We've got a customer who moulds and assembles rear door trims, and they want an automated inspection cell for them: a booth where one operator puts in a panel, cameras check it, and a screen and a printed label say pass or fail. It also has to test the panel's harness through a plug. People do this by eye now and miss things. Expect to build 12 a year.

The panel is 955 x 770 x 110 mm, up to 5 kg, and nothing may press on its show face. A 0.5 mm flaw must span at least four pixels, and the hall has skylights, so changing daylight must not matter. From start to panel back: 10 s. The operator stands, so the front edge that panels are lifted over may be 1,050 mm high at most. People will lean on the front edge, so allow 1,000 N there, and give them somewhere at hand for 100 N of bits and pieces. Labels must come out without opening anything. Distances between hands and moving parts follow ISO 13855. The station is 2.0 m wide, 2.1 m deep and 2.8 m high with doors shut, and the truck that sets the cell down lifts 1,000 kg. There's a 230 V, 16 A socket, 900 W for us, and no compressed air.

As for making it: we have the usual special-machine shop, with lathes, mills, saws, a router, welding, printers and a wiring bench. Around us are sheet metal firms, coaters, platers, grinders, foundries, moulders, a board house and the normal catalogue suppliers.

**Design reasoning**

**1. What the numbers ask for**

Daylight means that the pictures must be taken in the dark, while loading needs an open front. The worst loads are:
- a 5 kg panel on a moving nest, about 50 kg together
- 1,000 N on the front edge
- a drive that fails with the nest in motion.

**2. Move the panel, not the light**

- *Fixed nest, cameras overhead:* this needs a light-tight shutter more than a metre wide, closing in front of the operator.
- *Turntable with two nests:* two panels back to back sweep √(1,540² + 955²) = 1,812 mm. With frame and control column that passes 2.0 m.
- *Shuttle:* the nest runs 800 mm from an open bay, through a slot under the rear wall, into a dark chamber. Bay and chamber stand one behind the other, and a 345 mm control column fits beside the bay. I take this one.

**3. A 25° slope instead of clamps**

A flat nest would need something to hold the panel. On a slope it slides against its locators by its own weight, provided the slope beats friction. With an assumed coefficient of 0.3, 15° fails (tan = 0.27) and 25° works (0.47). The slope also brings the far edge nearer to the operator.

Six black acetal locators stand on a 10 mm aluminium plate. Their panel sides are 7° ramps, so no rim can hang on a shoulder. Four touch the panel; the upper two stand 2 mm clear. Three laser switches under the panel confirm that it is seated before the nest may start. The price of the slope is an axis that rolls toward the operator when it is free.

**4. The shuttle axis**

| | Needed | Given |
|---|---|---|
| Force | 50 × 9.81 × sin 25° = 207 N, plus 50 N at 1 m/s², plus friction: about 280 N | 1.27 N m × 10 × 0.94 × 2π / 0.15 m = 500 N rated, limited to 1,000 N |
| Speed | 500 mm/s | 2,000 rpm / 10 × 150 mm a turn |
| Holding | 207 N | 1.5 N m brake: about 630 N |
| Reducer torque | 24 N m at the limit | 27 N m |

A cylinder is out, as there is no air. A ball screw would work, but its nut must line up with two rails in a welded frame. A 32 mm steel-corded AT5 belt forgives that.

The belt is set to 1,000 N in each run, so it pulls 2,000 N on the pulley at rest, and up to about 3,000 N when the drive is at its limit. The reducer takes only 1,000 N radially, so the pulley gets two 6805 bearings of its own, in a drive block and a cheek.

If the belt parts at the top, the nest brings 50 × 9.81 × sin 25° × 0.83 m = 172 J to two lower shock absorbers rated at 270 J together. Over 25 mm that is 3.4 kN each on average; I size the structure for 5 kN.

**5. Straight rails in a crooked frame**

The frame is welded mostly from 60 x 60 x 3 S235 tube. Machining a finished frame of this size 12 times a year makes no sense, so the precision sits in what is bolted on:
- Two ground C45 beams carry size 20 rails, 800 mm apart.
- Each beam rests on three saddles, levelled with 1 to 5 mm of shims. Its M10 screws have 2 mm of play each way.
- The right rail lies against pins; the left one is clocked from it.

The carriage rides above a closed deck. Only two webs reach down, through 26 mm slots, so belt, rails and energy chain stay covered in the bay.

**6. Hands**

The curtain has 14 mm resolution. The nest plate stays 143 mm behind its beams, the lowest locator 137 mm. At 2,000 mm/s a hand needs 68 ms for that. In the 160 mm next to the sill the drive therefore limits speed safely to 100 mm/s; I estimate a stop in 37 ms. The two start buttons sit outside the curtain, 1,310 mm apart. A tube on the sill fills the gap below the lowest beam. Above the curtain, which ends at 1,711 mm, an arm could reach over the top beam through 289 mm of open front. A clear pane of 6 mm polycarbonate, screwed to the header rail and both posts, shuts this gap. It comes down to 1,700 mm, at head height, so its edges are rounded.

**7. Seeing 0.5 mm**

The panel covers 0.735 m². One 29-megapixel camera would give at best √(735,000 / 29,000,000) = 0.16 mm a pixel, three pixels to a flaw. Four cameras at 0.1 mm give five, with overlap. They hang on a bridge that slopes with the nest, so all have one working distance. The rear wall bars a square view, so they look 20° down the slope through tilt lenses. Foam strips close the seams, and the chamber's wall panels are matt black inside from the sill's height up.

**8. How the pieces are made**

At 12 a year nothing justifies tooling.
- Frame: tube sawn and drilled in jigs, welded, powder coated. Rivet nuts follow the coat.
- Panels and doors: mostly 1.5 mm DC01, laser cut and bent. Most panel holes are 7 mm for M5 screws, which takes up weld distortion.
- Carriage, runners and nest plate: routed from 6061-T6 plate, then reamed in jigs.
- Drive parts: sawn bar, milled or turned.
- Nest pins: 16MnCr5, hardened and ground, a 12 mm round one and a 10 mm diamond, so the nest fits one way only.
- Test lead holder: sintered PA12.
- Curtain pane: routed from 6 mm polycarbonate; the frame's welds under it are ground flush.

Bought: motor, reducer, belt, guides, chain, absorbers, cameras, lamps, curtain, controls, locks and hinges.

**9. Cables**

230 V keeps to the lower two ducts of the cabinet and the right one, 24 V to the upper three and the left one. Cables go down a riser at the back of the shelf, under the deck and up the rear. An 18-link chain feeds the nest. Camera leads hang in loose bows for their hand adjustment.

**10. Assembly and service**

1. Weld the frame with its finished saddles, coat it, then fit feet and rivet nuts.
2. Fit front panels, rear wall and liners.
3. Set and shim the beams; fit rails, lower stops and idler.
4. Run on the runners; fit upper stops, drive, belt, chain and deck.
5. Screw on the carriage, then the nest on its two pins.
6. Lower in the camera bridge, built on the bench.
7. Slide in the wired backplate; hang the doors; fit computer and printer.
8. Pull the cables and earth the metalwork; close roof and skins.
9. Fit curtain, pane and buttons; measure stopping time; calibrate on a master panel.

Belt tension is set through a hatch in the deck. Cameras are reached by the rear door, which has a safety switch.

**11. Check against the brief**

| Target | Verdict |
|---|---|
| Panel 955 x 770 x 110 | Met as drawn, but only 6 to 8 mm clear under the slot's upper edge. Thicker shims can take 2 mm of that and seating 1.5 mm, which leaves 2.5 mm for the lintel's weld error; to be gauged on each frame |
| 5 kg | Met: about 280 N of 500 N |
| Nothing presses on the show face | Met: no clamps. The plugged-in test lead lies loose on it and would hide a strip from the cameras, so the harness is tested in the bay, and the lead unplugged and laid back beside the panel before the start; this adds a moment to loading |
| Four pixels to 0.5 mm | Five by layout; to be tested |
| Daylight | To be tested; the slot stays open |
| 10 s | Travel takes about 6.7 s; pictures and result to be tested |
| Front edge 1,050 mm | Met: 925 mm. Behind it the panel is set down between locators whose tips reach about 1,260 mm |
| 1,000 N on the front edge | Met: about 31 MPa in the sill, which yields at 235 MPa |
| 100 N at hand | Met: the shelf sags about 0.6 mm, at about 41 of 235 MPa |
| Labels, screen | Met; labels come through a window |
| Harness plug | Fitted; its reach is to be tested. A lead left plugged in by mistake might not pass the slot, so the PLC lets the nest start only once the harness has passed and no longer answers; one that fails is reported at once, without a run |
| ISO 13855 | Stopping time to be measured. The curtain ends at 1,711 mm and the opening at 2,000 mm; a fixed clear pane fills these 289 mm and overlaps the beams by 11 mm. Reaching up through the 30 mm behind it must still be assessed, and the curtain tried with its test rod along the pane, whose shine may carry light round a hand. The rear door lies only about 140 mm from the nest's upper end position, and its switch doesn't lock: the stopping time there has to be set against the time to open it and reach in, and if it is too long, the door needs a locking switch |
| 2.0 x 2.1 x 2.8 m | Met: 1,791 x 1,866 x 2,512 mm over vents, buttons, handle and beacon |
| 1,000 kg | Met on estimate: about 830 kg by adding up pieces; to be weighed |
| 230 V, 900 W | Met on ratings: 400 + 60 + 50 + 240 = 750 W before losses. The axis draws only 280 N × 0.5 m/s = 140 W of its 400 W, so 410 W remain for these |
| 12 a year | No moulds or dies needed, only jigs; the shop's hours for each cell are still to be worked out |

Weak spots: the nest suits one panel shape. A mirrored panel for the other door needs a nest plate of its own; whether one cell must take both is a question for the buyer. An unclamped panel may shift in an emergency stop; whether the upper locators then hold it has to be worked out and tried before release. One need is missed: no clamp grips the rails, so a parted belt leaves only the shock absorbers. The carriage needs a spring-applied, electrically released rail clamp that closes at every stop signal and whenever the nest runs too fast, told by a speed sensor on the carriage, as the motor's encoder can't see a parted belt; its room between the guide blocks, force, catching distance and 24 V draw have to be worked out. The clamp is not yet in the model that follows, and this holds up its release.

design.py (build123d, millimetres) builds the pieces and their assembly, and ends with product, the parts list, where each made piece names the folder of its shop programs. Its other words: bodies: what moves as one, the first standing still; joins: how the copies of a body hold; joints: a tree, each at 0 in the pose drawn; stops: copies that meet at the end of a range; loops: pins that close a linkage; couples: gears, screws, belts and cables; cables: drawn only; order: each copy with the way it comes from, and how far; show: about six seconds of the product at work; along: threaded on before the wire is fixed; carries: the load of its use; yearly: how many are made in a year; spec: the ratings, loads, sizes and flows of such a product; drives: what moves each axis; tools: tool points with their payload; unit: two parts of one bought reducer or screw. Part 1 of 6:

FILE: design.py
"""Door trim panel inspection cell: a welded booth whose sloping nest shuttles under the rear wall into a dark camera chamber."""

import math
from collections import namedtuple
from functools import cache
from itertools import accumulate

from build123d import *


# ---------------------------------------------------------------- ISO metric threads
PITCH = {3: 0.5, 4: 0.7, 5: 0.8, 6: 1, 8: 1.25, 10: 1.5, 16: 2}
TAP_DRILL = {3: 2.5, 4: 3.3, 5: 4.2, 6: 5, 8: 6.8, 10: 8.5, 16: 14}
CLEAR = {3: 3.4, 4: 4.5, 5: 5.5, 6: 6.6, 8: 9, 10: 11}
CAP_HEAD = {3: 5.5, 4: 7, 5: 8.5, 6: 10, 8: 13, 10: 16}
COUNTERBORE = {4: 8, 5: 10, 6: 11, 8: 15, 10: 18}
KEY_FLATS = {3: 2.5, 4: 3, 5: 4, 6: 5, 8: 6, 10: 8}
SUNK_HEAD = 2.24  # ISO 10642: head diameter over thread diameter
RIVET_HOLE, RIVET_HEAD, RIVET_LONG, RIVET_THREAD = {4: 6.1, 5: 7.1}, {4: 9, 5: 10}, {4: 10.5, 5: 11.5}, 4.5  # countersunk rivet nuts, and where their thread begins
PRESS, SLIP, REAM_STOCK, LEAD_IN = -0.02, 0.02, 0.2, 0.5  # reamed holes over their dowel's size, what the drill leaves in them; chamfer at a seat's mouth

# ---------------------------------------------------------------- welded frame
TUBE, TUBE_WALL, TUBE_R = 60, 3, 4
HALF = TUBE / 2
BAY, COLUMN, SPAN = 1250, 345, 785  # clear between the posts: bay, control column, front to rear
X_LEFT, X_MID = -BAY / 2 - HALF, BAY / 2 + HALF
X_RIGHT = X_MID + TUBE + COLUMN
X_COLUMN = (X_MID + X_RIGHT) / 2
Y_FRONT = HALF
Y_MID = Y_FRONT + TUBE + SPAN
Y_REAR = Y_MID + TUBE + SPAN  # middle of the rear posts, behind the camera chamber
Y_BAY, Y_CHAMBER = (Y_FRONT + Y_MID) / 2, (Y_MID + Y_REAR) / 2
POST_FOOT, TOP = 120, 2380
Z_BASE, Z_TOP = POST_FOOT + HALF, TOP - HALF  # heights of the rails' middles
Z_SILL, Z_LINTEL = 870, 1368
Z_HEADER, Z_BEARER, Z_REAR = 2030, 1007, 1340
Z_DIVIDER, DIVIDER_HIGH = 1285, 30
FRONT_BEARER, STUB, WELD_VENT = 1350, 130, 4.2
FOOT_PLATE, FOOT_PAD, FOOT_STEM = 20, 80, 150  # levelling feet M16
FLOOR, FLOOR_INSET = 3, 5
Z_FLOOR, Z_CABINET = Z_BASE + HALF, Z_DIVIDER + DIVIDER_HIGH / 2
SHELF_SHEET, SHELF_HIGH, SHELF_NOSE, SHELF_LIP, SHELF_LIP_CUT = 2, 20, 25, 30, 15
RISER_X, RISER_Y, RISER_WAY, RISER_R = 730, 780, 50, 5
PARTITION_Y = (65, 720)  # the cables pass behind it

# ---------------------------------------------------------------- sheet metal
SHEET, SEAM, RETURN = 1.5, 3, 20  # thickness, gap to the frame, stiffening flange
LAP, SCREW_ROW = 26, 16  # a panel laps its rail; its screws lie off the rail's middle
PANEL_HOLE = 7  # for M5 under a flanged head: 1 mm each way for what the frame draws in welding
SIDE_SCREWS, CROSS_SCREWS, COLUMN_SCREWS = (-300, 0, 300), (-540, -180, 180, 540), (-120, 120)
ROOF_SHEET, ROOF_SIDE_SCREWS, ROOF_CROSS_SCREWS = 2, (-250, 250), (-400, 400)
COVER_SHEET, COVER_END = 2, 12
VENT_Y, FAN_Z, OUTLET_Z, FAN_CUT, FAN_SIZE, FAN_HOLES = 170, 1450, 2150, 125, 160, 144  # the air rises before the backplate
MAINS_X, MAINS_Z, MAINS_GLAND = -60, 1420, 20
SEAL = (15, 4.5)  # foam strip, squeezed by a third in the seams of cabinet and chamber
FLOOR_SEAL = 770
LOUVRE, LOUVRE_PITCH, LOUVRES, LOUVRE_Z = (200, 6), 16, 10, 330
GUARD_LONG, GUARD_WIDE, GUARD_HIGH, GUARD_R, GUARD_Y = 1110, 40, 25, 9, 24
GUARD_SCREWS, GUARD_ACCESS = (-450, 0, 450), 13
SIGN_SHEET, WALL_SIGN, WALL_SIGN_AT, DOOR_SIGN, DOOR_SIGN_Z = 0.5, 230, (36, 1519), 110, 1495
UPRIGHT_WIDE, UPRIGHT_DEEP, UPRIGHT_Z, UPRIGHT_SLOT, UPRIGHT_PITCH = 36, 12, 1556, (4, 20), 38
UPRIGHT_LONG, UPRIGHT_SCREWS = 760, (342, 532, 722)

# ---------------------------------------------------------------- doors and what they carry
DOOR_DEEP, DOOR_CORNER, DOOR_SWINGS = 25, 0.2, (130, 175, 175)  # the gap that the coat fills; control, lower and service door
HINGE, HINGE_LEAF, HINGE_HOLES, CLINCH_HOLE = 50, 6, 15, 6.4
DEVICE_HOLE, DEVICE_NOTCH = 22.5, (3.2, 24.1)  # IEC 60947-5-1 mounting hole for 22 mm devices, and its key notch
LOCK_EDGE, LOCK_Z, LOCK_FACE = 50.5, 1540, 28
UPPER_LOCK_Z, SERVICE_FITTINGS = 2080, 330
REBATE, GASKET, DOOR_SQUEEZE = (20, 3), (10, 8), 2.5  # the cams, behind the rebate, draw the door's rim into a foam gasket on its front
REBATE_DEPTH = DOOR_DEEP + GASKET[1] - DOOR_SQUEEZE
CAM_REACH, CAM_WIDE, CAM_THICK, CAM_SQUARE, CAM_DEPTH, LOCK_FLATS = 45, 30, 4, 8, REBATE_DEPTH + REBATE[1] + 0.2, 20
CAM_RAMP, RAMP_ANGLE = 9, 18  # each edge of a cam is ground 2.9 mm down, more than the gasket's squeeze
RAMP_DROP = CAM_RAMP * math.tan(math.radians(RAMP_ANGLE))
STIFFENER, STIFFENER_LONG, STIFFENER_AT = (30, 20, 2), 1160, 400  # closed tubes against the twist of the service door
HANDLE_X, HANDLE_HOLES, HANDLE_HIGH, HANDLE_D = 560, 120, 40, 10
STAY_PINS, STAY_LUG, STAY_BAR, STAY_SPACER, STAY_SHOULDER, STAY_PLAY = (110, 150), (20, 4), (16, 3), 4.5, (6, 8), 0.3  # from the hinge, on door and rebate
SCREEN_Z, BEZEL, DISPLAY, DISPLAY_FRAME = 1688, (286, 228, 6), (226, 180), 5
SCREEN_CUT, SCREEN_DEEP, SCREEN_CLAMPS = (266, 208), 50, (90, 90)
CONTROLS_Z, CONTROLS_X = 1372, 122
MUSHROOM, LEGEND_DISC, ISOLATOR_PLATE, BUTTON_STROKE = 40, 60, 58, 4
WINDOW_WIDE, WINDOW_TOP = 180, 768
WINDOW_HIGH = 160
CONTROL_EARTH, LOWER_EARTH, SERVICE_EARTH, FRAME_EARTH = (-120, 60), (-120, -240), (-570, -100), (135, 260)
BOND_DEPTH, LOWER_BOND_Z, SERVICE_BOND_Z = 45, 480, 1970  # where the doors' earth wires end on the posts
INTERLOCK_X, INTERLOCK_HOLES, INTERLOCK_Y, INTERLOCK_DROP = -480, 22, Y_REAR - 18, 35

# ---------------------------------------------------------------- light curtain and start buttons
CURTAIN_WIDE, CURTAIN_DEEP, CURTAIN_LONG, CURTAIN_Z, CURTAIN_OFF = 48, 40, 784, 927, 40
CURTAIN_CAP, CURTAIN_NECK, CURTAIN_SPIGOT = 13, (32, 3), 26
MOUNT_BASE, MOUNT_LEG, MOUNT_HOLES, MOUNT_REACH, MOUNT_CLAMPS = 10, (8, 20, 52), (24, 42), 69, (5, 63)
NUT_POCKET = (5.6, 2.4)  # across flats and depth, for an M3 nut or screw head
MOUNT_Z = (CURTAIN_Z - CURTAIN_CAP - MOUNT_BASE, CURTAIN_Z + CURTAIN_LONG + CURTAIN_CAP)
START_Z, START_BOX, START_DEEP = 1003, 66, 50
START_HOLES = 21
PANE_WIDE, PANE_THICK, PANE_Z, PANE_R, PANE_EDGE = BAY + TUBE, 6, (1700, 2050), 10, 2.5  # shuts the front from the curtain's last beams up to the header
PANE_SCREW = (15, 1720)  # in each post: from its middle toward the bay, and height
SMALL_GROMMET, LARGE_GROMMET = 9, 20
LEAD_Y, CURTAIN_LEAD_Z, START_LEAD_Z = 18, 1759, 1690  # where the leads enter the posts
LAMP_LEAD_Z, POST_EXIT = 2200, (7, 600)

# ---------------------------------------------------------------- nest: x across, u up the slope, w square to the plate
SLOPE, NEST_Y, NEST_Z = 25, 155, 859
NEST_WIDE, NEST_END, NEST_THICK, NEST_R = 1230, 800, 10, 10
NEST_FRONT = 20  # 143 mm behind the light curtain, and a hand's 100 mm clear of sill and deck
STROKE, OVERRUN = 800, 5
LOCATOR_BASE, LOCATOR_PIN = 36, 16
LOCATOR_THREAD, LOCATOR_DOWEL = 22, (4, 12, 11)  # its dowel's size, length and distance from the screw
LOCATOR_FACET, FACET_TOP = 7, 7.5  # the side toward the panel is one steep ramp from pin to plate, with no shoulder to hang on
SHORT_LOCATOR, TALL_LOCATOR = (16, 50), (42, 80)  # height of the base, of the tip
SHORT_LOCATORS = ((-251, 40.6, 81), (196, 178.2, 127), (366.6, 356, 144))  # x, u, and the way that the ramp looks
TALL_LOCATORS = ((-439.3, 440, -8), (-316, 780, 0), (481, 755, 180))  # the upper two stand 2 mm clear of the panel
LEAD_X, HOLDER_U, HOLDER_TURN, HOLDER_D, HOLDER_LONG, HOLDER_NOSE = -506, 278, -3, 16, 210, 10
HOLDER_COLLAR, HOLDER_AXIS, LEAD_GLAND = (20, 42), 7, 72
HOLDER_SCREWS, HOLDER_WAY, HOLDER_SLOT, HOLDER_BORE = (126, 154), 184, (26, 7), (6, 32)
HOLDER_INSERT, GLAND_INSERT = (4, 5, 6), (8, 9, 8)  # thread, hole and length of the heat-set inserts
PLUG, PLUG_BOOT, PLUG_AT, PLUG_POCKET = (13, 22, 14), (6, 22), (-505, 228), 4
ID_PLATE, ID_PLATE_AT = (140, 80, 1.5), (498, 72)
NEST_SCREWS, NEST_PIN_X, PIN_SHANK = (200, 100), 200, 8
ROUND_PIN, DIAMOND_PIN, PIN_LEAD_IN = 12, 10, 1.5  # unlike, so that the nest fits one way only
PART_SENSORS, PART_SENSOR_HOLES = ((-150, 215), (-230, 700), (330, 700)), 14
NEST_BOX_U, NEST_BOX_HOLES, NEST_WAY, LEAD_GROOVE = 235, 22, 18, 8

# ---------------------------------------------------------------- shuttle, all
# The carriage rides above the deck; a web reaches down through each of its two narrow slots to a runner on the guide blocks.
CARRIAGE_U, CARRIAGE_WIDE, CARRIAGE_LONG, CARRIAGE_THICK, CARRIAGE_WINDOW, WINDOW_R = 400, 580, 400, 12, 300, 30
WEB_X, WEB_WIDE, WEB_HIGH, WEB_WAY = 270, 20, 15, 12
WEB_UPPER, WEB_LOWER, WEB_DOWELS, WEB_DOWEL = (-135, -45, 45, 135), (-185, 0, 185), (-90, 90), (6, 32)
DOWEL_SLOT = (8, 6.05)  # a web's upper dowel lies in a slot, and only keeps it in line
RUNNER_X, RUNNER_THICK = (WEB_X - WEB_WIDE / 2, 465), 12
W_CARRIAGE = -NEST_THICK - CARRIAGE_THICK
W_RUNNER = W_CARRIAGE - WEB_HIGH
W_BLOCKS = W_RUNNER - RUNNER_THICK
NEST_BOX_AT = (-WEB_X, NEST_BOX_U)
RAIL_X, RAIL_U, RAIL_LONG, RAIL_PITCH, RAIL_END = 400, 170, 1240, 60, 20
RAIL_WIDE, RAIL_HIGH, GUIDE_HIGH = 20, 17.5, 30  # size 20 profile rail, ISO 12090-1
BLOCK_WIDE, BLOCK_LONG, BLOCK_HOLES, BLOCK_U = 44, 77.5, (32, 36), (-150, 150)
RAIL_HOLES = [RAIL_U + RAIL_END + k * RAIL_PITCH for k in range((RAIL_LONG - 2 * RAIL_END) // RAIL_PITCH + 1)]
# The right rail is the master: it and its blocks are pushed against datum pins. The left rail is clocked from it, in the play of its screw holes.
DATUM_PIN, DATUM_PROUD, RAIL_DATUMS, BLOCK_DATUMS = (6, 12), 4, RAIL_HOLES[::4], 15
BEAM_WIDE, BEAM_STOCK, BEAM_GRIND, BEAM_U, BEAM_LONG = 50, 40, 0.2, 90, 1500
BEAM_HOLE, BEAM_POCKET, BEAM_SINK, BEAM_WASHER = 14, 24, 13, (10.5, 20, 2)  # an M10 screw and its washer have 2 mm each way for what the frame draws in welding
# The saddles are welded in as they come. Each beam is levelled on three packs of slotted shims, made up in steps of 0.05 to between 1 and 5 mm.
SHIMS, SHIM_SIZE, SHIM_SLOT = (2, 1), 50, 13
BEAM_HIGH = BEAM_STOCK - 2 * BEAM_GRIND
W_BEAM = W_BLOCKS - GUIDE_HIGH
W_SADDLE, W_AXIS = W_BEAM - BEAM_HIGH - sum(SHIMS), W_BEAM - 20
X_INNER, X_OUTER = RAIL_X - BEAM_WIDE / 2, RAIL_X + BEAM_WIDE / 2
SADDLE_WIDE, SADDLE_DEEP, SADDLE_HIGH, SADDLE_SCREW_U, SADDLE_THREAD = 50, 40, 26, 4, 17
SADDLE_DOWEL, SADDLE_DOWEL_U = (6, 24), -14  # from the screw; only a beam's lowest saddle is doweled to it, and takes the blow of the stops
SADDLE_SLOT = (10, 6.05)  # the left beam's dowel lies in a cross slot, so that the beam slides 2 mm each way to the gauge of the carriage
W_DECK, DECK_SHEET, DECK_SLOT, DECK_SLOT_U, DECK_NOTCH = -28, 3, WEB_WIDE + 6, 160, (485, 795)
DECK_LUG, DECK_LUG_U, DECK_LUG_HOLE = (40, 40, 8), 80, 25
HATCH, HATCH_AT, HATCH_LAP, HATCH_HOLES = (160, 200), (390, 225), 18, (130, 218)  # over jack screw and slide screws
STOP_BLOCK, STOP_FOOT, STOP_HOLES, STOP_DOWELS, STOP_DOWEL, W_STOP_SCREWS, W_ABSORBER = (40, 70, 70), 18, 11, 27, (8, 24), -104, -73
STOP_SLOT = (10, 8.05, 13)  # long, wide and deep, in both sides of a block
STRIKER, STRIKER_X, STRIKER_HOLES = (30, 80, 40), X_OUTER + STOP_BLOCK[0] / 2, 28
ABSORBER_THREAD, ABSORBER_LONG, ABSORBER_OUT, ABSORBER_STROKES, PLUNGER_HEAD = (25, 1.5), 100, 11, (25, 12), 6
STOP_OFF = STRIKER[1] / 2 + OVERRUN + PLUNGER_HEAD + ABSORBER_OUT + STOP_BLOCK[1] / 2
SENSOR_U = (CARRIAGE_U, CARRIAGE_U + STROKE)
STOP_U = (SENSOR_U[0] - STOP_OFF - ABSORBER_STROKES[0], SENSOR_U[1] + STOP_OFF + ABSORBER_STROKES[1])
SENSOR_SHEET, SENSOR_BRACKET, SENSOR_HOLES, SENSOR_OFF, SENSOR_GAP, SENSOR_LONG = 2, (36, 56, 40), 18, 20, 2, 60
TEETH, BELT_PITCH, PULLEY_D, PULLEY_WIDE, PULLEY_FLANGE = 30, 5, 46.5, 40, 54  # AT5, ISO 17396
BELT_X, BELT_WIDE, BELT_THICK, IDLER_U, DRIVE_U = 336, 32, 1.5, 270, 1350
GEAR_RATIO, MOTOR_RATED, EFFICIENCY = 10, 1.27, 0.94
MOTOR_LIMIT = 2 * MOTOR_RATED  # set in the drive: 1000 N, where the twelve belt teeth in mesh bear 1230 N; the motor could give 3.8 N m
DRIVE_BLOCK, DRIVE_FLOOR, DRIVE_FRONT, DRIVE_STEP, DRIVE_SCREWS = (58, 130, 70), 12, -35, 34, (50, 80)
CHEEK, CHEEK_SCREWS, DRIVE_DOWELS, DRIVE_DOWEL, DOWEL_IN_BEAM = 15, (24, 45), (11, 65), (8, 40), 12
HUB_BEARING, HUB_SHOULDER, HUB_LIP, HUB_FLOAT = (25, 37, 7), 28, 33, 0.2  # 6805, ISO 15: two of them carry the belt's pull, so the reducer gives only torque
GEAR_PILOT, PILOT_DEEP, GEAR_CIRCLE, GEAR_SHAFT, GEAR_LONG = 40, 3.5, 52, 14, 80
MOTOR_SIZE, MOTOR_PILOT, MOTOR_CIRCLE, MOTOR_FLANGE, MOTOR_LONG, BRAKE_LONG, ENCODER_LONG = 60, 50, 70, 8, 100, 35, 25
SLIDE_THICK, SLIDE_HIGH, SLIDE_FRONT, SLIDE_REAR, SLIDE_SCREWS, SLIDE_TRAVEL = 15, 40, -115, 20, (-80, -45), 8
TENSION_U, TENSION_LONG, TENSION_HOLES = 128, 16, 12
BEARING_BORE, BEARING_D, BEARING_WIDE, BEARING_SHOULDER, AXLE_SPIGOT, AXLE_FLANGE = 17, 35, 10, 22, 3, (34, 3)  # 6003, ISO 15
CLAMP_WIDE, CLAMP_LONG, CLAMP_HOLES, CLAMP_PLATE, CLAMP_FIXINGS = 60, 120, (46, 80), 10, 20
W_CLAMP = W_AXIS + PULLEY_D / 2
CHAIN_X, CHAIN_U, CHAIN_PITCH, CHAIN_TURN, CHAIN_LINKS = -335, 830, 40, 30, 18
CHAIN_WIDE, CHAIN_HIGH, CHAIN_PIN, CHAIN_FOOT, CHAIN_HOLES = 40, 24, 8, 14, (8, 30)
TOW_FOOT, CHAIN_PLAY = 20, 0.5  # the upper run rises 5.3 mm as each link goes round the bend; the links' back stops have a little play
W_CHAIN = W_BLOCKS - TOW_FOOT
W_CHAIN_LOW = W_CHAIN - sum(CHAIN_PITCH * math.sin(math.radians(a)) for a in range(CHAIN_TURN, 180, CHAIN_TURN))
TROUGH_SHEET, TROUGH_U, TROUGH_LONG, TROUGH_WIDE, TROUGH_LIP, TROUGH_SCREWS = 2, 780, 520, 68, 30, (-210, 0, 210)

# ---------------------------------------------------------------- camera bridge, all
# It slopes with the nest, so all four cameras have one working distance and one scale. The rear wall bars a square view, so they look
# 20 degrees down the slope; each lens is tilted 1.2 degrees, which lays its 80 mm deep field of focus along the panel.
BRIDGE_Y, BRIDGE_Z, PROFILE_WIDE, PROFILE_HIGH, PROFILE_SLOT, PROFILE_LIP = 1190, 2170, 40, 80, 8.2, 4.3
END_PLATE, END_PLATE_EDGE, END_PLATE_FOOT, PROFILE_THREAD = 6, 12, (35, 45), 22
LARGE_WASHER, LOCK_WASHER = 1.2, 0.6
BRIDGE_LONG = BAY - 2 * (SHEET + LARGE_WASHER + END_PLATE)  # the washers are shims for the width of the frame
ROD_X, ROD_D, ROD_STUD, COLLAR_D, COLLAR_LONG, COLLAR_FLOOR, CAP_D, CAP_THICK = 285, 20, 17, 32, 34, 6, 28, 4
CROSS, CROSS_OFFSET, CROSS_END, CROSS_SCREW, CROSS_SLIT = 32, 26, 29, 19, 2
CAMERA_SLIDE, CAMERA_SWING, CAMERA_TILT = 100, 30, -20
CAMERA_BOW = (70, 80)  # the slack in a camera's leads: toward the middle, and away from the bridge
CLAMP_AT = COLLAR_LONG + CAMERA_SLIDE + CROSS / 2
ROD_END = CLAMP_AT + CAMERA_SLIDE + CROSS / 2
HOLDER_STEP, HOLDER_FLANGE, CAMERA_HOLES = (28, 6), (55, 6), 28
CAMERA, CAMERA_PLUG, LENS = (53, 96, 66), 18, (60, 60)  # held by its side, so that the long side of its sensor lies across the nest
LAMP_X, LAMP, LAMP_DROP, LAMP_SHEET, LAMP_BRACKET = (-480, -80, 80, 480), (40, 500, 30), 90, 3, (40, 40)
JUNCTION, JUNCTION_LIP, JUNCTION_SCREWS, JUNCTION_RAIL, LID_HOLES, LID_CLINCH = (260, 170, 90), 20, 115, -30, (220, 146), 5.4
GLAND, GLAND_HIGH, GLAND_COLUMNS, GLAND_ROWS = 12, 22, (32, 56, 80, 104), (22, 46, 70)  # M12 x 1.5, IEC 60423; from the box's middle and from its back
BAY_LAMP, BAY_LAMP_Y, BAY_LAMP_HOLES, BEACON_Y = (900, 60, 35), 300, 300, 150

# ---------------------------------------------------------------- cabinet and column, all
# 230 V lies in the lower two ducts and the right one, 24 V in the upper three and the left one; breakers and fuses lie under 2 m.
BACKPLATE_Y, BACKPLATE_WIDE, BACKPLATE_SHEET, BACKPLATE_FOOT, BACKPLATE_FOOT_HOLES, BACKPLATE_NOTCH = 330, 450, 3, 40, 26, (65, 82)
PLATE_BEARER, Z_PLATE_BEARER = 445, Z_TOP - TUBE
DIN_Z, DIN_WIDE, DIN_HIGH, DIN_END = (1495, 1720, 1950, 2110), 35, 7.5, 10  # top hat rail, IEC 60715
DIN_LONG, DIN_SHORT, SHORT_ROW = 340, 200, 1
WIRING_Z, WIRING, WIRE_OUT = (1410, 1580, 1860, 2040, 2180), (50, 60), 30  # the ducts under and over each rail; the wires' height over the plate
WIRING_X, WIRING_LONG = (DIN_LONG + WIRING[0]) / 2, WIRING_Z[-1] - WIRING_Z[0] + WIRING[0]
SERVO_HOLES = 93
BOARD_AT, BOARD, BOARD_R, BOARD_HOLES, STANDOFF, STANDOFF_D = (0, 2258), (100, 70, 1.6), 3, (90, 60), 12, 4.2
BOARD_PLUGS = {"supply": (-28, 26), "triggers": (18, 26), "lamps": (0, -26)}
BACKPLATE_EARTH = (60, 1340)
# Every core has a way of its own. circuit: ways, from the left
MAINS_WAYS = {"computer": 3, "printer": 3, "plate earth": 1, "door earth": 1, "frame earth": 1, "supply": 3}
FUSED_WAYS = {"safety controller": 2, "PLC": 2, "drive": 2, "strobe board": 2, "screen": 2, "bay lamp": 2, "cameras": 2}
SAFETY_WAYS = {"left curtain": 8, "right curtain": 8, "left start": 4, "right start": 4, "door switch": 6, "home switch": 4}
SIGNAL_WAYS = {"end sensor": 3, "nest": 10}
Unit = namedtuple("Unit", "wide high deep row places top bottom")
DIN_UNITS = {
    "Mains filter": Unit(50, 90, 76, 0, (-125,), {"load": 3}, {"line": 2, "earth": 1}),
    "Breaker": Unit(36, 86, 74, 0, (-72, -32), {"load": 2}, {"line": 2}),
    "Main breaker": Unit(36, 86, 74, 0, (20,), {"line": 2}, {"load": 2}),
    "Mains terminals": Unit(72, 62, 54, 0, (95,), MAINS_WAYS, MAINS_WAYS),
    "Power supply": Unit(63, 125, 120, 1, (-125,), {"24 V": 2}, {"line": 2, "earth": 1}),
    "Contactor": Unit(45, 78, 94, 1, (-55, 0), {"coil and mirror": 4}, {"line": 2, "load": 2}),
    "Safety controller": Unit(120, 100, 120, 2, (-105,), SAFETY_WAYS, {"supply": 2, "stop button": 4, "contactor 1": 4, "contactor 2": 4, "drive": 6, "status": 6}),
    "PLC": Unit(110, 100, 82, 2, (20,), {"supply": 2, "pilot lamp": 2, "beacon": 3, "fan": 2, "trigger": 2, **SIGNAL_WAYS}, {"status": 6, "screen": 4, "computer": 4, "drive": 4}),
    "Fuse terminals": Unit(84, 100, 70, 2, (125,), FUSED_WAYS, {"feed": 2, "combs": 12}),
    "Safety terminals": Unit(170, 62, 54, 3, (-55,), SAFETY_WAYS, SAFETY_WAYS),
    "Signal terminals": Unit(65, 62, 54, 3, (90,), SIGNAL_WAYS, SIGNAL_WAYS)}
SERVO = Unit(55, 170, 150, 1, (115,), {"encoder": 1, "safety": 1, "PLC": 1, "supply": 1}, {"motor": 1, "line": 1, "earth": 1})
# In the junction box the cameras and lamps come to the top of the terminals, the cables from the cabinet to their bottom.
# A camera's ways are 24 V, exposure, trigger and 0 V; a comb takes the supply's 24 V to all four.
BRIDGE_UNITS = {
    "Camera switch": Unit(86, 70, 60, 0, (-56,), {"camera 4": 1, "camera 2": 1, "computer": 1, "camera 1": 1, "camera 3": 1, "supply": 1}, {}),
    "Bridge terminals": Unit(110, 62, 54, 0, (45,), {"switch": 2, "lamp 4": 2, "camera 4": 4, "lamp 3": 2, "camera 2": 4, "lamp 2": 2, "camera 1": 4, "lamp 1": 2, "camera 3": 4},
                             {"supply": 6, "lamps": 8, "exposures": 8, "trigger": 4})}
STAND_WIDE, STAND_HIGH, STAND_LONG, STAND_FOOT, STAND_SHEET, STAND_Y, STAND_HOLES = 210, 407, 300, 35, 2, 225, (250, 240)
PRINTER, PRINTER_Y, PRINTER_HOLES = (220, 350, 200), 203, (170, 200)
COMPUTER, COMPUTER_Y, COMPUTER_HOLES = (220, 260, 80), 560, (240, 200)
DUCT, DUCT_Z, DUCT_X, MOTOR_DUCT, CORNER_DUCT, HEAD_DUCT = 60, 250, 190, 1030, 2030, (60, 530)

# ---------------------------------------------------------------- the door trim panel: x, u in plan on the nest, w above it
TRIM_RIM = ((-335, 760), (-382, 654), (-415, 490), (-438, 240), (-418, 146), (-367, 91), (-284, 60), (-173, 46), (-34, 66), (118, 140), (250, 240), (368, 380), (445, 510), (516, 735))
TRIM_FOOT = ((-286, 782), (-338, 645), (-370, 515), (-393, 370), (-403, 250), (-393, 176), (-350, 133), (-268, 117), (-140, 122), (-20, 148), (88, 190), (180, 264), (254, 372), (312, 476), (376, 594), (448, 782))
TRIM_FACE = ((-277, 780), (-323, 637), (-356, 510), (-381, 364), (-390, 251), (-376, 191), (-337, 159), (-259, 152), (-144, 163), (-24, 195), (72, 242), (162, 308), (227, 393), (286, 487), (360, 600), (440, 780))
TRIM_FLANK = ((22, -0.3), (28, 0.02), (42, 0.36), (75, 1), (112, 1.5))  # w, and how far it has gone from foot to face
TRIM_RIM_HIGH, TRIM_WALL, TRIM_UPSWEEP = 24, 3, (480, 58)  # from this u the left rim sweeps up to that w
# x; w of the belly's crown; u and w of the armrest's foot, of its crest, of the hollow above it and of the shoulder's crease
TRIM_RELIEF = ((-440, 73, (330, 72), (380, 73), (600, 71), (760, 84)), (-310, 77, (376, 76), (420, 78), (610, 75), (742, 89)), (-180, 79, (425, 77), (465, 79), (610, 75), (694, 92)),
               (-50, 80, (455, 76), (488, 86), (600, 74), (674, 93)), (80, 80, (474, 75), (505, 99), (598, 78), (666, 93)), (210, 79, (485, 75), (516, 100), (600, 79), (660, 93)),
               (340, 77, (488, 74), (520, 98), (600, 79), (653, 92)), (470, 73, (488, 72), (520, 94), (600, 78), (648, 90)))
TRIM_SPAN = ((90, 70), (800, 92))  # u and w where the relief begins and ends
TRIM_POCKET = (((-334, 360), (-312, 303), (-284, 264), (-236, 256), (-135, 268), (-81, 284), (-38, 322), (14, 394), (54, 448)), ((-50, 462), (-146, 440), (-248, 399)))  # its lip, and the way back under the armrest
TRIM_BOWL, TRIM_BOWL_AT = ((32, 0.72), (35, 0.8), (46, 0.89), (78, 1), (104, 1.04)), (-165, 320)  # w and size of its sections, about this point
TRIM_LEDGE = ((-108, 362, 33), (92, 66, 11), -20)  # middle, half axes and turn of a swelling
TRIM_FINGER_ROOM = ((-66, 548, 73), (74, 52, 17), -46)
TRIM_HANDLE = ((-137, 636), (-118, 652), (-84, 648), (-8, 570), (66, 498), (78, 470), (56, 456), (-42, 430), (-112, 414), (-144, 427), (-122, 441), (-44, 468), (-20, 486), (-26, 508), (-84, 573))
TRIM_HANDLE_FOOT = ((-150, 636), (-126, 664), (-78, 660), (4, 578), (80, 508), (94, 468), (60, 436), (-36, 388), (-118, 388), (-172, 430), (-130, 456), (-56, 474), (-36, 488), (-40, 504), (-96, 564))
TRIM_HANDLE_SIDE = ((33, 1), (62, 0.55), (88, 0.1), (112, -0.04))  # w, and how far it has spread toward the foot
TRIM_CROWN, TRIM_CROWN_R = (20, 560, 109), 900  # the handle's top is domed
TRIM_TRAY, TRIM_CHANNEL = (4, 4), ((-102, 625), (-2, 528), 34, 12)  # rim and depth of the seat for the switch cover; ends, width and depth of the channel in the grip
TRIM_SEATS = ((-111, 429, 20, 9), (-91, 433, 8, 8), (-66, 441, 18, 14), (-37, 452, 10, 10), (-15, 460, 14, 18), (8, 473, 8, 8), (32, 477, 20, 20), (48, 495, 10, 10), (63, 482, 8, 12))
TRIM_HARNESS = ((-16, 538, 103), (-6, 546, 106), (12, 528, 109), (11, 497, 109), (-15, 452, 106), (-27, 426, 101), (-34, 404, 66), (-68, 372, 46), (-126, 312, 44))
TRIM_PLUG, TRIM_PLUG_AT, TRIM_PLUG_TURN = (30, 14, 11), (-6, 526, 96.2), -46
TRIM_BEZEL = ((-226, 738), (-192, 708), (-150, 690), (-60, 684), (22, 682), (54, 700), (30, 726), (-66, 742), (-170, 746))
TRIM_SCOOP = ((-130, 720, 95), (66, 17, 7), -8)
TRIM_CUP, TRIM_CUP_AT, TRIM_BEZEL_HIGH = (102, 38, 10), (-51, 718), 96
TRIM_SEAM, TRIM_NOTCH, TRIM_NOTCH_AT = ((-240, 619), (-150, 605)), (30, 6), (482, 680)
TRIM_BELT = ((-288, 746), (-210, 750), (-66, 747), (91, 727), (247, 697), (353, 679), (412, 692))  # where the dark top roll meets the panel
TRIM_PEAK = ((446, 734), (467, 790), (462, 824), (436, 830))
TRIM_ROLL = ((-300, 738, 770, 101), (-95, 738, 767, 101), (97, 715, 763, 104), (260, 684, 763, 108), (374, 668, 773, 110), (480, 690, 786, 108))  # x, u of its front, u and w of its crest
TRIM_ROLL_SEAT, TRIM_ROLL_FRONT, TRIM_ROLL_BACK = 70, 88, 28

UP, DOWN, FRONT, REAR, LEFT, RIGHT = (0, 0, 1), (0, 0, -1), (0, -1, 0), (0, 1, 0), (-1, 0, 0), (1, 0, 0)
COS, SIN = math.cos(math.radians(SLOPE)), math.sin(math.radians(SLOPE))
UPHILL, NORMAL = Vector(0, COS, SIN), Vector(0, -SIN, COS)
NEST = Location((0, NEST_Y, NEST_Z), (SLOPE, 0, 0))
FLIP = Rot(180, 0, 0)
CUT = Mode.SUBTRACT


# ================================================================ features
def seat(point, out):
    """A place on a face, with z out of the face."""
    return Plane(point, z_dir=out).location


def facing(point, out):
    """A place on an upright face: x to the right, y up, z out of the face."""
    return Plane(point, x_dir=Vector(UP).cross(Vector(out)), z_dir=out).location


def corners(wide, long, z=0):
    return [Pos(i * wide / 2, j * long / 2, z) for i in (-1, 1) for j in (-1, 1)]


def both(half):
    return (-half, half)


def block(x, y, z, mode=Mode.ADD):
    with Locations((min(x), min(y), min(z))):
        Box(abs(x[1] - x[0]), abs(y[1] - y[0]), abs(z[1] - z[0]), align=Align.MIN, mode=mode)


def disc(d, z0, z1, mode=Mode.ADD):
    with Locations((0, 0, (z0 + z1) / 2)):
        Cylinder(d / 2, abs(z1 - z0), mode=mode)


def bore(d, depth):
    disc(d, -depth, 0, CUT)


def tapped(d, depth):
    """A blind thread, with its core drilled three pitches deeper."""
    bore(d, depth)
    bore(TAP_DRILL[d], depth + 3 * PITCH[d])


def counterbored(d, depth, head):
    bore(CLEAR[d], depth)
    bore(COUNTERBORE[d], head)


def sunk_bore(d, head, depth):
    bore(d, depth)
    Cone(d / 2, head / 2, (head - d) / 2, align=(Align.CENTER, Align.CENTER, Align.MAX), mode=CUT)


def countersunk(d, depth):
    sunk_bore(CLEAR[d], SUNK_HEAD * d, depth)


def rivet_hole(d, depth):
    sunk_bore(RIVET_HOLE[d], RIVET_HEAD[d], depth)


def seat_bore(d, depth):
    sunk_bore(d, d + 2 * LEAD_IN, depth)


def reamed(d, depth):
    """A blind hole for a dowel, drilled a little deeper than it is reamed."""
    bore(d, depth)
    bore(round(d) - REAM_STOCK, depth + 0.5)


def outline(points, radius=0):
    """A closed polygon as a sketch, with one corner radius or one for each corner."""
    radii = radius if isinstance(radius, (list, tuple)) else [radius] * len(points)
    with BuildSketch() as sketch:
        Polygon(*points, align=None)
        for point, r in zip(points, radii):
            if r:
                fillet(sketch.vertices().sort_by_distance((*point, 0))[0], r)
    face = sketch.face()
    return face if face.normal_at().Z > 0 else -face


def rounded(wide, long, radius):
    return outline([(-wide / 2, -long / 2), (wide / 2, -long / 2), (wide / 2, long / 2), (-wide / 2, long / 2)], radius)


def slab(wide, long, radius, z0, z1, at=Pos(), mode=Mode.ADD):
    extrude(at * Pos(0, 0, z0) * rounded(wide, long, radius), z1 - z0, mode=mode)


def turned(*points):
    """Revolves a half section of (diameter, z) points about z."""
    revolve(Plane.XZ * outline([(d / 2, z) for d, z in points]), Axis.Z)


def folded(points, t):
    """The section of a bent strip: one face follows the points, the metal lies to their right, the inside radius is t."""
    line = [Vector(*p) for p in points]
    ways = [(b - a).normalized() for a, b in zip(line, line[1:])]
    rights = [Vector(w.Y, -w.X) for w in ways]
    offsets = [rights[0], *((a + b) / (1 + a.dot(b)) for a, b in zip(rights, rights[1:])), rights[-1]]
    other = [p + o * t for p, o in zip(line, offsets)]
    outer = [a.cross(b).Z < 0 for a, b in zip(ways, ways[1:])]
    radii = [0, *(2 * t if o else t for o in outer), 0, 0, *(t if o else 2 * t for o in outer[::-1]), 0]
    return outline([(p.X, p.Y) for p in line + other[::-1]], radii)


def flanges(plane, wide, deep, long, t=SHEET):
    """A web on z = 0 with a flange turned down at both ends."""
    extrude(plane * folded([(-wide / 2, -deep), (-wide / 2, 0), (wide / 2, 0), (wide / 2, -deep)], t), long / 2, both=True)


def tube(plane, start, end, holes, wide=TUBE, high=TUBE, radius=TUBE_R, wall=TUBE_WALL):
    """A hollow section along the plane's z, with (size, places) holes through one wall; sizes 4 and 5 take a rivet nut of that thread."""
    with BuildPart() as piece:
        with BuildSketch(plane.offset(start)):
            RectangleRounded(wide, high, radius)
            RectangleRounded(wide - 2 * wall, high - 2 * wall, radius - wall, mode=CUT)
        extrude(amount=end - start)
        for d, places in holes:
            with Locations(*places):
                (rivet_hole if d in RIVET_HOLE else bore)(d, wall + 1)
    return piece.part


def rail(length, *holes, **section):
    return tube(Plane.YZ, -length / 2, length / 2, holes, **section)


def post(*holes):
    return tube(Plane.XY, POST_FOOT, TOP, holes)


def side_row(xs, side, row):
    return [seat((x, side * HALF, row * SCREW_ROW), (0, side, 0)) for x in xs]


def top_row(xs):
    return [Pos(x, 0, HALF) for x in xs]


def slope_y(z, w):
    """Where the plane at w above the nest plate reaches the height z."""
    return NEST_Y + (z - NEST_Z - w / COS) * COS / SIN


def slope_z(y, w):
    return NEST_Z + w / COS + (y - NEST_Y) * SIN / COS


def on_nest(x, u, w):
    return (NEST * Pos(x, u, w)).position


# ================================================================ places that several pieces share
SADDLE_Z = (Z_SILL - HALF, Z_BEARER + HALF, Z_REAR + HALF)
SADDLE_Y = [slope_y(z + SADDLE_HIGH, W_SADDLE) for z in SADDLE_Z]
SADDLE_U = [(y - NEST_Y + W_SADDLE * SIN) / COS + SADDLE_SCREW_U for y in SADDLE_Y]

# openings in the frame: lower and upper edge
APRON, HEADER, WALL = (Z_BASE + HALF, Z_SILL - HALF), (Z_HEADER + HALF, Z_TOP - HALF), (Z_LINTEL + HALF, Z_TOP - HALF)
LOWER, UPPER, BACK = APRON, (Z_SILL + HALF, Z_TOP - HALF), (Z_BASE + HALF, Z_REAR - HALF)
NICHE, CABINET, SERVICE = (Z_SILL + HALF, Z_CABINET - DIVIDER_HIGH), (Z_CABINET, Z_TOP - HALF), (Z_REAR + HALF, Z_TOP - HALF)


def middle(opening):
    return sum(opening) / 2


def height(opening):
    return opening[1] - opening[0]


def panel_holes(xs, opening, z=0):
    return [Pos(x, y, z) for y in both(height(opening) / 2 + HALF - SCREW_ROW) for x in xs]


CONTROL_DOOR = facing((X_COLUMN, 0, middle(CABINET)), FRONT)
LOWER_DOOR = facing((X_COLUMN, 0, middle(LOWER)), FRONT)
SERVICE_DOOR = facing((0, Y_REAR + HALF, middle(SERVICE)), REAR)
SEAM_X = {COLUMN: -(COLUMN - SEAM) / 2, BAY: -(BAY - SEAM) / 2}
CONTROL_HINGES = [Pos(SEAM_X[COLUMN], y) for y in both(368)]
LOWER_HINGES = [Pos(SEAM_X[COLUMN], y) for y in both(150)]
SERVICE_HINGES = [Pos(SEAM_X[BAY], y) for y in both(SERVICE_FITTINGS)]
CONTROL_LOCKS = [Pos(COLUMN / 2 - LOCK_EDGE, z - middle(CABINET)) for z in (LOCK_Z, UPPER_LOCK_Z)]
LOWER_LOCKS = [Pos(COLUMN / 2 - LOCK_EDGE, 0)]
SERVICE_LOCKS = [Pos(BAY / 2 - LOCK_EDGE, y) for y in both(SERVICE_FITTINGS)]
HANDLE = Pos(HANDLE_X, 0)
HANDLE_SEATS = [Pos(0, y) for y in both(HANDLE_HOLES / 2)]
CONTROL_AXIS, Z_STAY = Vector(X_COLUMN + SEAM_X[COLUMN], -HINGE_LEAF), Z_CABINET + REBATE[0]
STAY_ENDS = [Vector(CONTROL_AXIS.X + x, y + STAY_LUG[0] / 2) for x, y in zip(STAY_PINS, (SHEET, REBATE_DEPTH + REBATE[1]))]
STAY_SHUT = STAY_ENDS[1] - STAY_ENDS[0]
STAY_OPEN = STAY_ENDS[1] - CONTROL_AXIS - (STAY_ENDS[0] - CONTROL_AXIS).rotate(Axis.Z, -DOOR_SWINGS[0])
SCREEN = Pos(0, SCREEN_Z - middle(CABINET))
STOP_BUTTON, PILOT_LAMP, ISOLATOR = (Pos(k * CONTROLS_X, CONTROLS_Z - middle(CABINET)) for k in (-1, 0, 1))
ACTUATOR = Pos(-INTERLOCK_X, height(SERVICE) / 2 - INTERLOCK_DROP)
LOWER_BOND, SERVICE_BOND = seat((HALF, BOND_DEPTH - HALF, LOWER_BOND_Z), RIGHT), seat((-HALF, HALF - BOND_DEPTH, SERVICE_BOND_Z), LEFT)


def leaf_holes(hinges, side, z=0):
    return [hinge * Pos(side * HINGE_HOLES, y, z) for hinge in hinges for y in both(HINGE_HOLES)]


def hinge_holes(door, hinges, x, y):
    return [Pos(-x, -y) * door * hole for hole in leaf_holes(hinges, -1)]


def start_holes(z=0):
    return [Pos(k * START_HOLES, k * START_HOLES, z) for k in both(1)]


def lead_holes(side, *places):
    return [seat((side * HALF, y, z), (side, 0, 0)) for y, z in places]


def curtain_holes(side):
    """The rivet nuts for a curtain bar, the pane and a start button, in the post whose bay face looks to that side."""
    return [(5, [*lead_holes(side, *((0, z + dz) for z in MOUNT_Z for dz in MOUNT_HOLES)), facing((side * PANE_SCREW[0], -HALF, PANE_SCREW[1]), FRONT)]), (4, [facing((0, -HALF, START_Z), FRONT) * hole for hole in start_holes()])]


BAY_LEADS = ((LEAD_Y, CURTAIN_LEAD_Z), (-LEAD_Y, START_LEAD_Z))
LEFT_POST_LEADS = lead_holes(1, *BAY_LEADS)
MID_POST_LEADS = lead_holes(-1, *BAY_LEADS, (LEAD_Y, LAMP_LEAD_Z)) + lead_holes(1, *((LEAD_Y, z) for z in (CURTAIN_LEAD_Z, START_LEAD_Z, LAMP_LEAD_Z)))
LEFT_POST_EXIT = seat((POST_EXIT[0], HALF, POST_EXIT[1]), REAR)


# ================================================================ the welded frame
def make_left_post():
    return post(*curtain_holes(1), (SMALL_GROMMET, LEFT_POST_LEADS), (LARGE_GROMMET, [LEFT_POST_EXIT]))


def make_middle_post():
    hinges = hinge_holes(CONTROL_DOOR, CONTROL_HINGES, X_MID, Y_FRONT) + hinge_holes(LOWER_DOOR, LOWER_HINGES, X_MID, Y_FRONT)
    return post(*curtain_holes(-1), (SMALL_GROMMET, MID_POST_LEADS), (5, [*hinges, LOWER_BOND]))


def make_right_post():
    return post((4, [seat((0, -HALF, UPRIGHT_Z + z), FRONT) for z in UPRIGHT_SCREWS]))


def make_hinge_post():
    return post((5, [*hinge_holes(SERVICE_DOOR, SERVICE_HINGES, X_MID, Y_REAR), SERVICE_BOND]))


def make_plain_post():
    return post()


def make_base_side_rail():
    return rail(SPAN, (5, side_row(SIDE_SCREWS, -1, 1)))


def make_waist_side_rail():
    return rail(SPAN, (5, side_row(SIDE_SCREWS, -1, -1) + side_row(SIDE_SCREWS, -1, 1) + side_row(SIDE_SCREWS, 1, 1)))


def make_top_side_rail():
    return rail(SPAN, (5, side_row(SIDE_SCREWS, -1, -1) + side_row(SIDE_SCREWS, 1, -1) + top_row(ROOF_SIDE_SCREWS)))


def make_cross_rail():
    return rail(BAY, (5, side_row(CROSS_SCREWS, 1, 1)))


def make_header_rail():
    return rail(BAY, (5, side_row(CROSS_SCREWS, 1, 1) + side_row(CROSS_SCREWS, -1, 0)))


def make_sill():
    return rail(BAY, (5, side_row(CROSS_SCREWS, 1, -1)), (CLEAR[5], [Pos(x, GUARD_Y - HALF, HALF) for x in GUARD_SCREWS]),
                (GUARD_ACCESS, [Pos(x, GUARD_Y - HALF, -HALF) * FLIP for x in GUARD_SCREWS]))


def make_top_cross_rail():
    return rail(BAY, (5, side_row(CROSS_SCREWS, 1, -1) + top_row(ROOF_CROSS_SCREWS)))


def make_door_head_rail():
    return rail(BAY, (5, top_row(ROOF_CROSS_SCREWS)), (4, [seat((INTERLOCK_X + x, INTERLOCK_Y - Y_REAR, -HALF), DOWN) for x in both(INTERLOCK_HOLES)]))


def make_rear_rail():
    return rail(BAY, (5, side_row(CROSS_SCREWS, -1, 1) + side_row(CROSS_SCREWS, 1, 1)))


def make_front_bearer():
    return rail(FRONT_BEARER, (WELD_VENT, [seat((0, 0, -HALF), DOWN)]))


def make_stub():
    return rail(STUB)


def make_plate_bearer():
    return rail(PLATE_BEARER, (5, side_row(COLUMN_SCREWS, -1, 0)))


def make_column_rail():
    return rail(COLUMN, (5, side_row(COLUMN_SCREWS, 1, 0)))


def make_column_top_rail():
    return rail(COLUMN, (5, side_row(COLUMN_SCREWS, 1, 0) + top_row((0,))))


def make_divider():
    return rail(COLUMN, (5, side_row(COLUMN_SCREWS, 1, 0)), high=DIVIDER_HIGH)


Z_SHELF = Z_SILL + HALF + SHELF_HIGH
RISER_LONG = Z_CABINET - Z_SHELF


def make_cable_riser():
    return rail(RISER_LONG)


def make_saddle():
    rise = SADDLE_DEEP / 2 * SIN / COS
    with BuildPart() as piece:
        wedge = outline([(-SADDLE_DEEP / 2, 0), (SADDLE_DEEP / 2, 0), (SADDLE_DEEP / 2, SADDLE_HIGH + rise), (-SADDLE_DEEP / 2, SADDLE_HIGH - rise)])
        extrude(Plane.YZ * wedge, SADDLE_WIDE / 2, both=True)
        with Locations(Location((0, 0, SADDLE_HIGH), (SLOPE, 0, 0)) * Pos(0, SADDLE_SCREW_U)):
            tapped(10, SADDLE_THREAD)
            with Locations((0, SADDLE_DOWEL_U)):
                bore(SADDLE_DOWEL[0] + PRESS, SADDLE_DOWEL[1] / 2)
    return piece.part


def make_foot_plate():
    with BuildPart() as piece:
        slab(TUBE, TUBE, TUBE_R, 0, FOOT_PLATE)
        Hole(16 / 2)
    return piece.part


FLOOR_TONGUE = TUBE - REBATE_DEPTH - REBATE[1] - 0.5  # a floor lies on its rails as far as the door's rebate


def make_column_floor():
    with BuildPart() as piece:
        slab(COLUMN - 2 * FLOOR_INSET, SPAN + 2 * FLOOR_TONGUE, FLOOR_INSET, 0, FLOOR)
        with Locations(*(Pos(0, y - Y_BAY, FLOOR) * hole for y, holes in ((STAND_Y, STAND_HOLES), (COMPUTER_Y, COMPUTER_HOLES)) for hole in corners(*holes))):
            rivet_hole(5, FLOOR)
    return piece.part


def make_partition():
    """Keeps the hand that loads the printer away from the belt."""
    with BuildPart() as piece:
        slab(height(PARTITION_Y), height(LOWER) + 2 * LAP, SEAM, 0, SHEET)
    return piece.part


def rebate(long):
    """A flat bar round a door's opening; its edge y = 0 is welded to the frame, and the gasket lies on z = 0."""
    with BuildPart() as piece:
        block(both(long / 2), (0, REBATE[0]), (-REBATE[1], 0))
    return piece.part


def make_control_rebate():
    return rebate(height(CABINET))


def make_lower_rebate():
    return rebate(height(LOWER))


def make_service_rebate():
    return rebate(height(SERVICE))


def make_column_rebate():
    return rebate(COLUMN - 2 * REBATE[0])


def make_bay_rebate():
    return rebate(BAY - 2 * REBATE[0])


def make_deck_lug():
    """Its end x = 0 is welded to the side rail; the deck lies on z = 0."""
    with BuildPart() as piece:
        block((0, DECK_LUG[0]), both(DECK_LUG[1] / 2), (-DECK_LUG[2], 0))
        with Locations((DECK_LUG_HOLE, 0)):
            bore(5, DECK_LUG[2])
    return piece.part


def make_floor_pan():
    """Shuts the bay or the chamber from below, against hands and light."""
    with BuildPart() as piece:
        slab(BAY + 2 * RETURN, SPAN - 2 * FLOOR_INSET, SEAM, -SHEET, 0)
        slab(BAY - 2 * FLOOR_INSET, SPAN + 2 * RETURN, SEAM, -SHEET, 0)
    return piece.part

def make_cabinet_floor():
    """It fits between the posts, steps back for the flanges of the side skins, and presses a foam strip on each of these."""
    tongue, long, end = COLUMN / 2 - 0.5, SPAN / 2 - 0.5, SPAN / 2 + FLOOR_TONGUE
    wide, step, short = COLUMN / 2 + TUBE - SEAM, COLUMN / 2 + TUBE - RETURN - 1, SPAN / 2 - SEAM - 2 * SHEET
    quarter = [(wide, short), (step, short), (step, long), (tongue, long), (tongue, end)]
    half = [(x, -y) for x, y in quarter[::-1]] + quarter
    with BuildPart() as piece:
        extrude(outline(half + [(-x, -y) for x, y in half], 2), FLOOR)
        slab(RISER_WAY, RISER_WAY, RISER_R, 0, FLOOR, Pos(RISER_X - X_COLUMN, RISER_Y - Y_BAY), CUT)
        with Locations(*((x, BACKPLATE_Y - BACKPLATE_SHEET + BACKPLATE_FOOT_HOLES - Y_BAY, FLOOR) for x in COLUMN_SCREWS)):
            rivet_hole(5, FLOOR)
        with Locations((FRAME_EARTH[0], FRAME_EARTH[1] - Y_BAY)):
            Hole(6 / 2)
    return piece.part


def make_shelf():
    wide, bend, rear = COLUMN - 2 * SEAM, 2 * SHELF_SHEET, Y_MID
    with BuildPart() as piece:
        sides = folded([(-wide / 2, -SHELF_HIGH), (-wide / 2, 0), (wide / 2, 0), (wide / 2, -SHELF_HIGH)], SHELF_SHEET)
        extrude(Plane.XZ.offset(-rear) * sides, rear + SHELF_NOSE - bend, dir=FRONT)
        extrude(Plane.YZ * folded([(-SHELF_NOSE, -SHELF_LIP), (-SHELF_NOSE, 0), (0, 0)], SHELF_SHEET), wide / 2 - bend, both=True)
        chamfer(piece.edges().filter_by(Axis.Y).group_by(Axis.Z)[0], SHELF_LIP_CUT)
        slab(RISER_WAY, RISER_WAY, RISER_R, -SHELF_SHEET, 0, Pos(RISER_X - X_COLUMN, RISER_Y), CUT)
    return piece.part


# ================================================================ panels and doors: the show face lies on z = 0
def infill(opening):
    """A panel that lies flush in a front opening, with a stiffening flange along each post."""
    with BuildPart() as piece:
        flanges(Plane.XZ, BAY - 2 * SEAM, RETURN, height(opening) - 2 * SEAM)
    return piece.part


def make_infill_brim():
    """A Z that is spot welded behind an infill's upper or lower edge, y = 0, and screwed to the back of the rail."""
    with BuildPart() as piece:
        section = folded([(-RETURN, -SHEET), (0, -SHEET), (0, -TUBE), (SEAM + LAP, -TUBE)], SHEET)
        extrude(Plane.YZ * section, BAY / 2 - SEAM - 2 * SHEET, both=True)
        with Locations(*((x, SEAM + HALF - SCREW_ROW, -TUBE) for x in CROSS_SCREWS)):
            bore(PANEL_HOLE, SHEET)
    return piece.part


def make_apron():
    return infill(APRON)


def make_header():
    return infill(HEADER)


def make_rear_wall():
    return infill(WALL)


def flange_long(opening):
    return height(opening) - 4 * SEAM


def skin(span, opening, screws, vents=()):
    """A sheet that laps the rails above and below its opening, with a stiffening flange along each post."""
    wide = span - 2 * SEAM
    with BuildPart() as piece:
        flanges(Plane.XZ, wide, RETURN, flange_long(opening))
        slab(wide - 4 * SHEET, height(opening) + 2 * LAP, SEAM, -SHEET, 0)
        with Locations(*panel_holes(screws, opening)):
            bore(PANEL_HOLE, SHEET)
        for vent_place in vents:
            slab(FAN_CUT, FAN_CUT, SEAM, -SHEET, 0, vent_place, CUT)
            with Locations(vent_place), GridLocations(FAN_HOLES, FAN_HOLES, 2, 2):
                bore(CLEAR[4], SHEET)
    return piece.part


def make_upper_skin():
    return skin(SPAN, UPPER, SIDE_SCREWS)


FAN, OUTLET = (Pos(VENT_Y - Y_BAY, z - middle(UPPER)) for z in (FAN_Z, OUTLET_Z))


def make_cabinet_skin():
    return skin(SPAN, UPPER, SIDE_SCREWS, (FAN, OUTLET))


def make_lower_skin():
    return skin(SPAN, LOWER, SIDE_SCREWS)


def make_rear_cover():
    return skin(BAY, BACK, CROSS_SCREWS)


def make_rear_liner():
    top = height(BACK) / 2
    with BuildPart() as piece:
        slab(BAY - 4 * SEAM, height(BACK) + 2 * LAP, SEAM, -SHEET, 0)
        for x in both(RAIL_X):
            slab(TUBE + 20, 2 * (LAP + 10), SEAM, -SHEET, 0, Pos(x, top + LAP), CUT)  # round the stubs
        with Locations(*panel_holes(CROSS_SCREWS, BACK)):
            bore(PANEL_HOLE, SHEET)
    return piece.part


COVER_Z = (Z_BASE + Z_TOP) / 2
COVER_HOLES = [Pos(x, z - COVER_Z) for z in (Z_BASE, Z_SILL, Z_DIVIDER, Z_TOP) for x in COLUMN_SCREWS]
MAINS = Pos(MAINS_X, MAINS_Z - COVER_Z)


def make_column_cover():
    wide = COLUMN - 2 * SEAM
    with BuildPart() as piece:
        slab(wide - 4 * COVER_SHEET, Z_TOP - Z_BASE + 2 * COVER_END, SEAM, -COVER_SHEET, 0)
        for opening in (LOWER, NICHE, CABINET):
            flanges(Plane.XZ.offset(COVER_Z - middle(opening)), wide, RETURN, flange_long(opening), COVER_SHEET)
        with BuildSketch():
            with Locations((0, LOUVRE_Z - COVER_Z)), GridLocations(0, LOUVRE_PITCH, 1, LOUVRES):
                SlotOverall(*LOUVRE)
            with Locations(*COVER_HOLES):
                Circle(PANEL_HOLE / 2)
            with Locations(MAINS):
                Circle(MAINS_GLAND / 2 + 0.25)
        extrude(amount=-COVER_SHEET, mode=CUT)
    return piece.part


SIDE_BAYS = [(X_LEFT, Y_BAY, LEFT), (X_LEFT, Y_CHAMBER, LEFT), (X_MID, Y_CHAMBER, RIGHT), (X_RIGHT, Y_BAY, RIGHT), (X_MID, Y_BAY, RIGHT)]
ROOF_HOLES = [*(Pos(x, y + dy) for x, y, _ in SIDE_BAYS for dy in ROOF_SIDE_SCREWS), *(Pos(x, y) for y in (Y_FRONT, Y_MID, Y_REAR) for x in ROOF_CROSS_SCREWS),
              *(Pos(X_COLUMN, y) for y in (Y_FRONT, Y_MID))]
BAY_LAMP_SCREWS = [Pos(x, BAY_LAMP_Y) for x in both(BAY_LAMP_HOLES)]


def make_roof():
    out = HALF - SEAM
    with BuildPart() as piece:
        plan = [(X_LEFT - out, Y_FRONT - out), (X_RIGHT + out, Y_FRONT - out), (X_RIGHT + out, Y_MID + out), (X_MID + out, Y_MID + out), (X_MID + out, Y_REAR + out), (X_LEFT - out, Y_REAR + out)]
        extrude(outline(plan, SEAM), -ROOF_SHEET)
        with Locations(*ROOF_HOLES):
            bore(PANEL_HOLE, ROOF_SHEET)
        with Locations(*BAY_LAMP_SCREWS):
            bore(CLEAR[5], ROOF_SHEET)
        with Locations((X_COLUMN, BEACON_Y)):
            bore(DEVICE_HOLE, ROOF_SHEET)
    return piece.part


PANE_HOLES = [Pos(x, z - middle(PANE_Z)) for z, xs in ((Z_HEADER, CROSS_SCREWS), (PANE_SCREW[1], both(X_MID - PANE_SCREW[0]))) for x in xs]


def make_curtain_pane():
    """Its back lies on z = 0. It hangs at head height, so its edges are rounded."""
    with BuildPart() as piece:
        slab(PANE_WIDE, height(PANE_Z), PANE_R, 0, PANE_THICK)
        rims = piece.edges().group_by(Axis.Z)
        fillet(rims[0] + rims[-1], PANE_EDGE)
        with Locations(*PANE_HOLES):
            Hole(PANEL_HOLE / 2)
    return piece.part


def double_d(d, flats):
    with BuildSketch() as sketch:
        Circle(d / 2)
        Rectangle(d, flats, mode=Mode.INTERSECT)
    return sketch.face()


def door_pan(span, opening, hinges, locks, earth):
    """The side flanges run on past the ends of the other two, and shut the corners."""
    wide, high, straight = span - 2 * SEAM, height(opening) - 2 * SEAM, (-DOOR_DEEP, -2 * SHEET - 0.5)
    flanges(Plane.XZ, wide, DOOR_DEEP, high - 4 * SHEET)
    flanges(Plane.YZ, high, DOOR_DEEP, wide - 4 * SHEET)
    for side in both(1):
        block((side * wide / 2, side * (wide / 2 - SHEET)), both(high / 2), straight)
        block(both(wide / 2 - SHEET - DOOR_CORNER), (side * high / 2, side * (high / 2 - SHEET)), straight)
    with Locations(*leaf_holes(hinges, 1)):
        bore(CLINCH_HOLE, SHEET)
    for lock in locks:
        extrude(lock * double_d(DEVICE_HOLE, LOCK_FLATS + 0.4), SHEET, both=True, mode=CUT)
    with Locations(earth):
        bore(6, SHEET)


def make_control_door():
    with BuildPart() as piece:
        door_pan(COLUMN, CABINET, CONTROL_HINGES, CONTROL_LOCKS, CONTROL_EARTH)
        slab(*SCREEN_CUT, 2, -SHEET, 0, SCREEN, CUT)
        with Locations(STOP_BUTTON, PILOT_LAMP, ISOLATOR):
            bore(DEVICE_HOLE, SHEET)
        with Locations(STOP_BUTTON, ISOLATOR):
            block(both(DEVICE_NOTCH[0] / 2), (0, DEVICE_NOTCH[1] - DEVICE_HOLE / 2), (-SHEET, 0), CUT)
    return piece.part
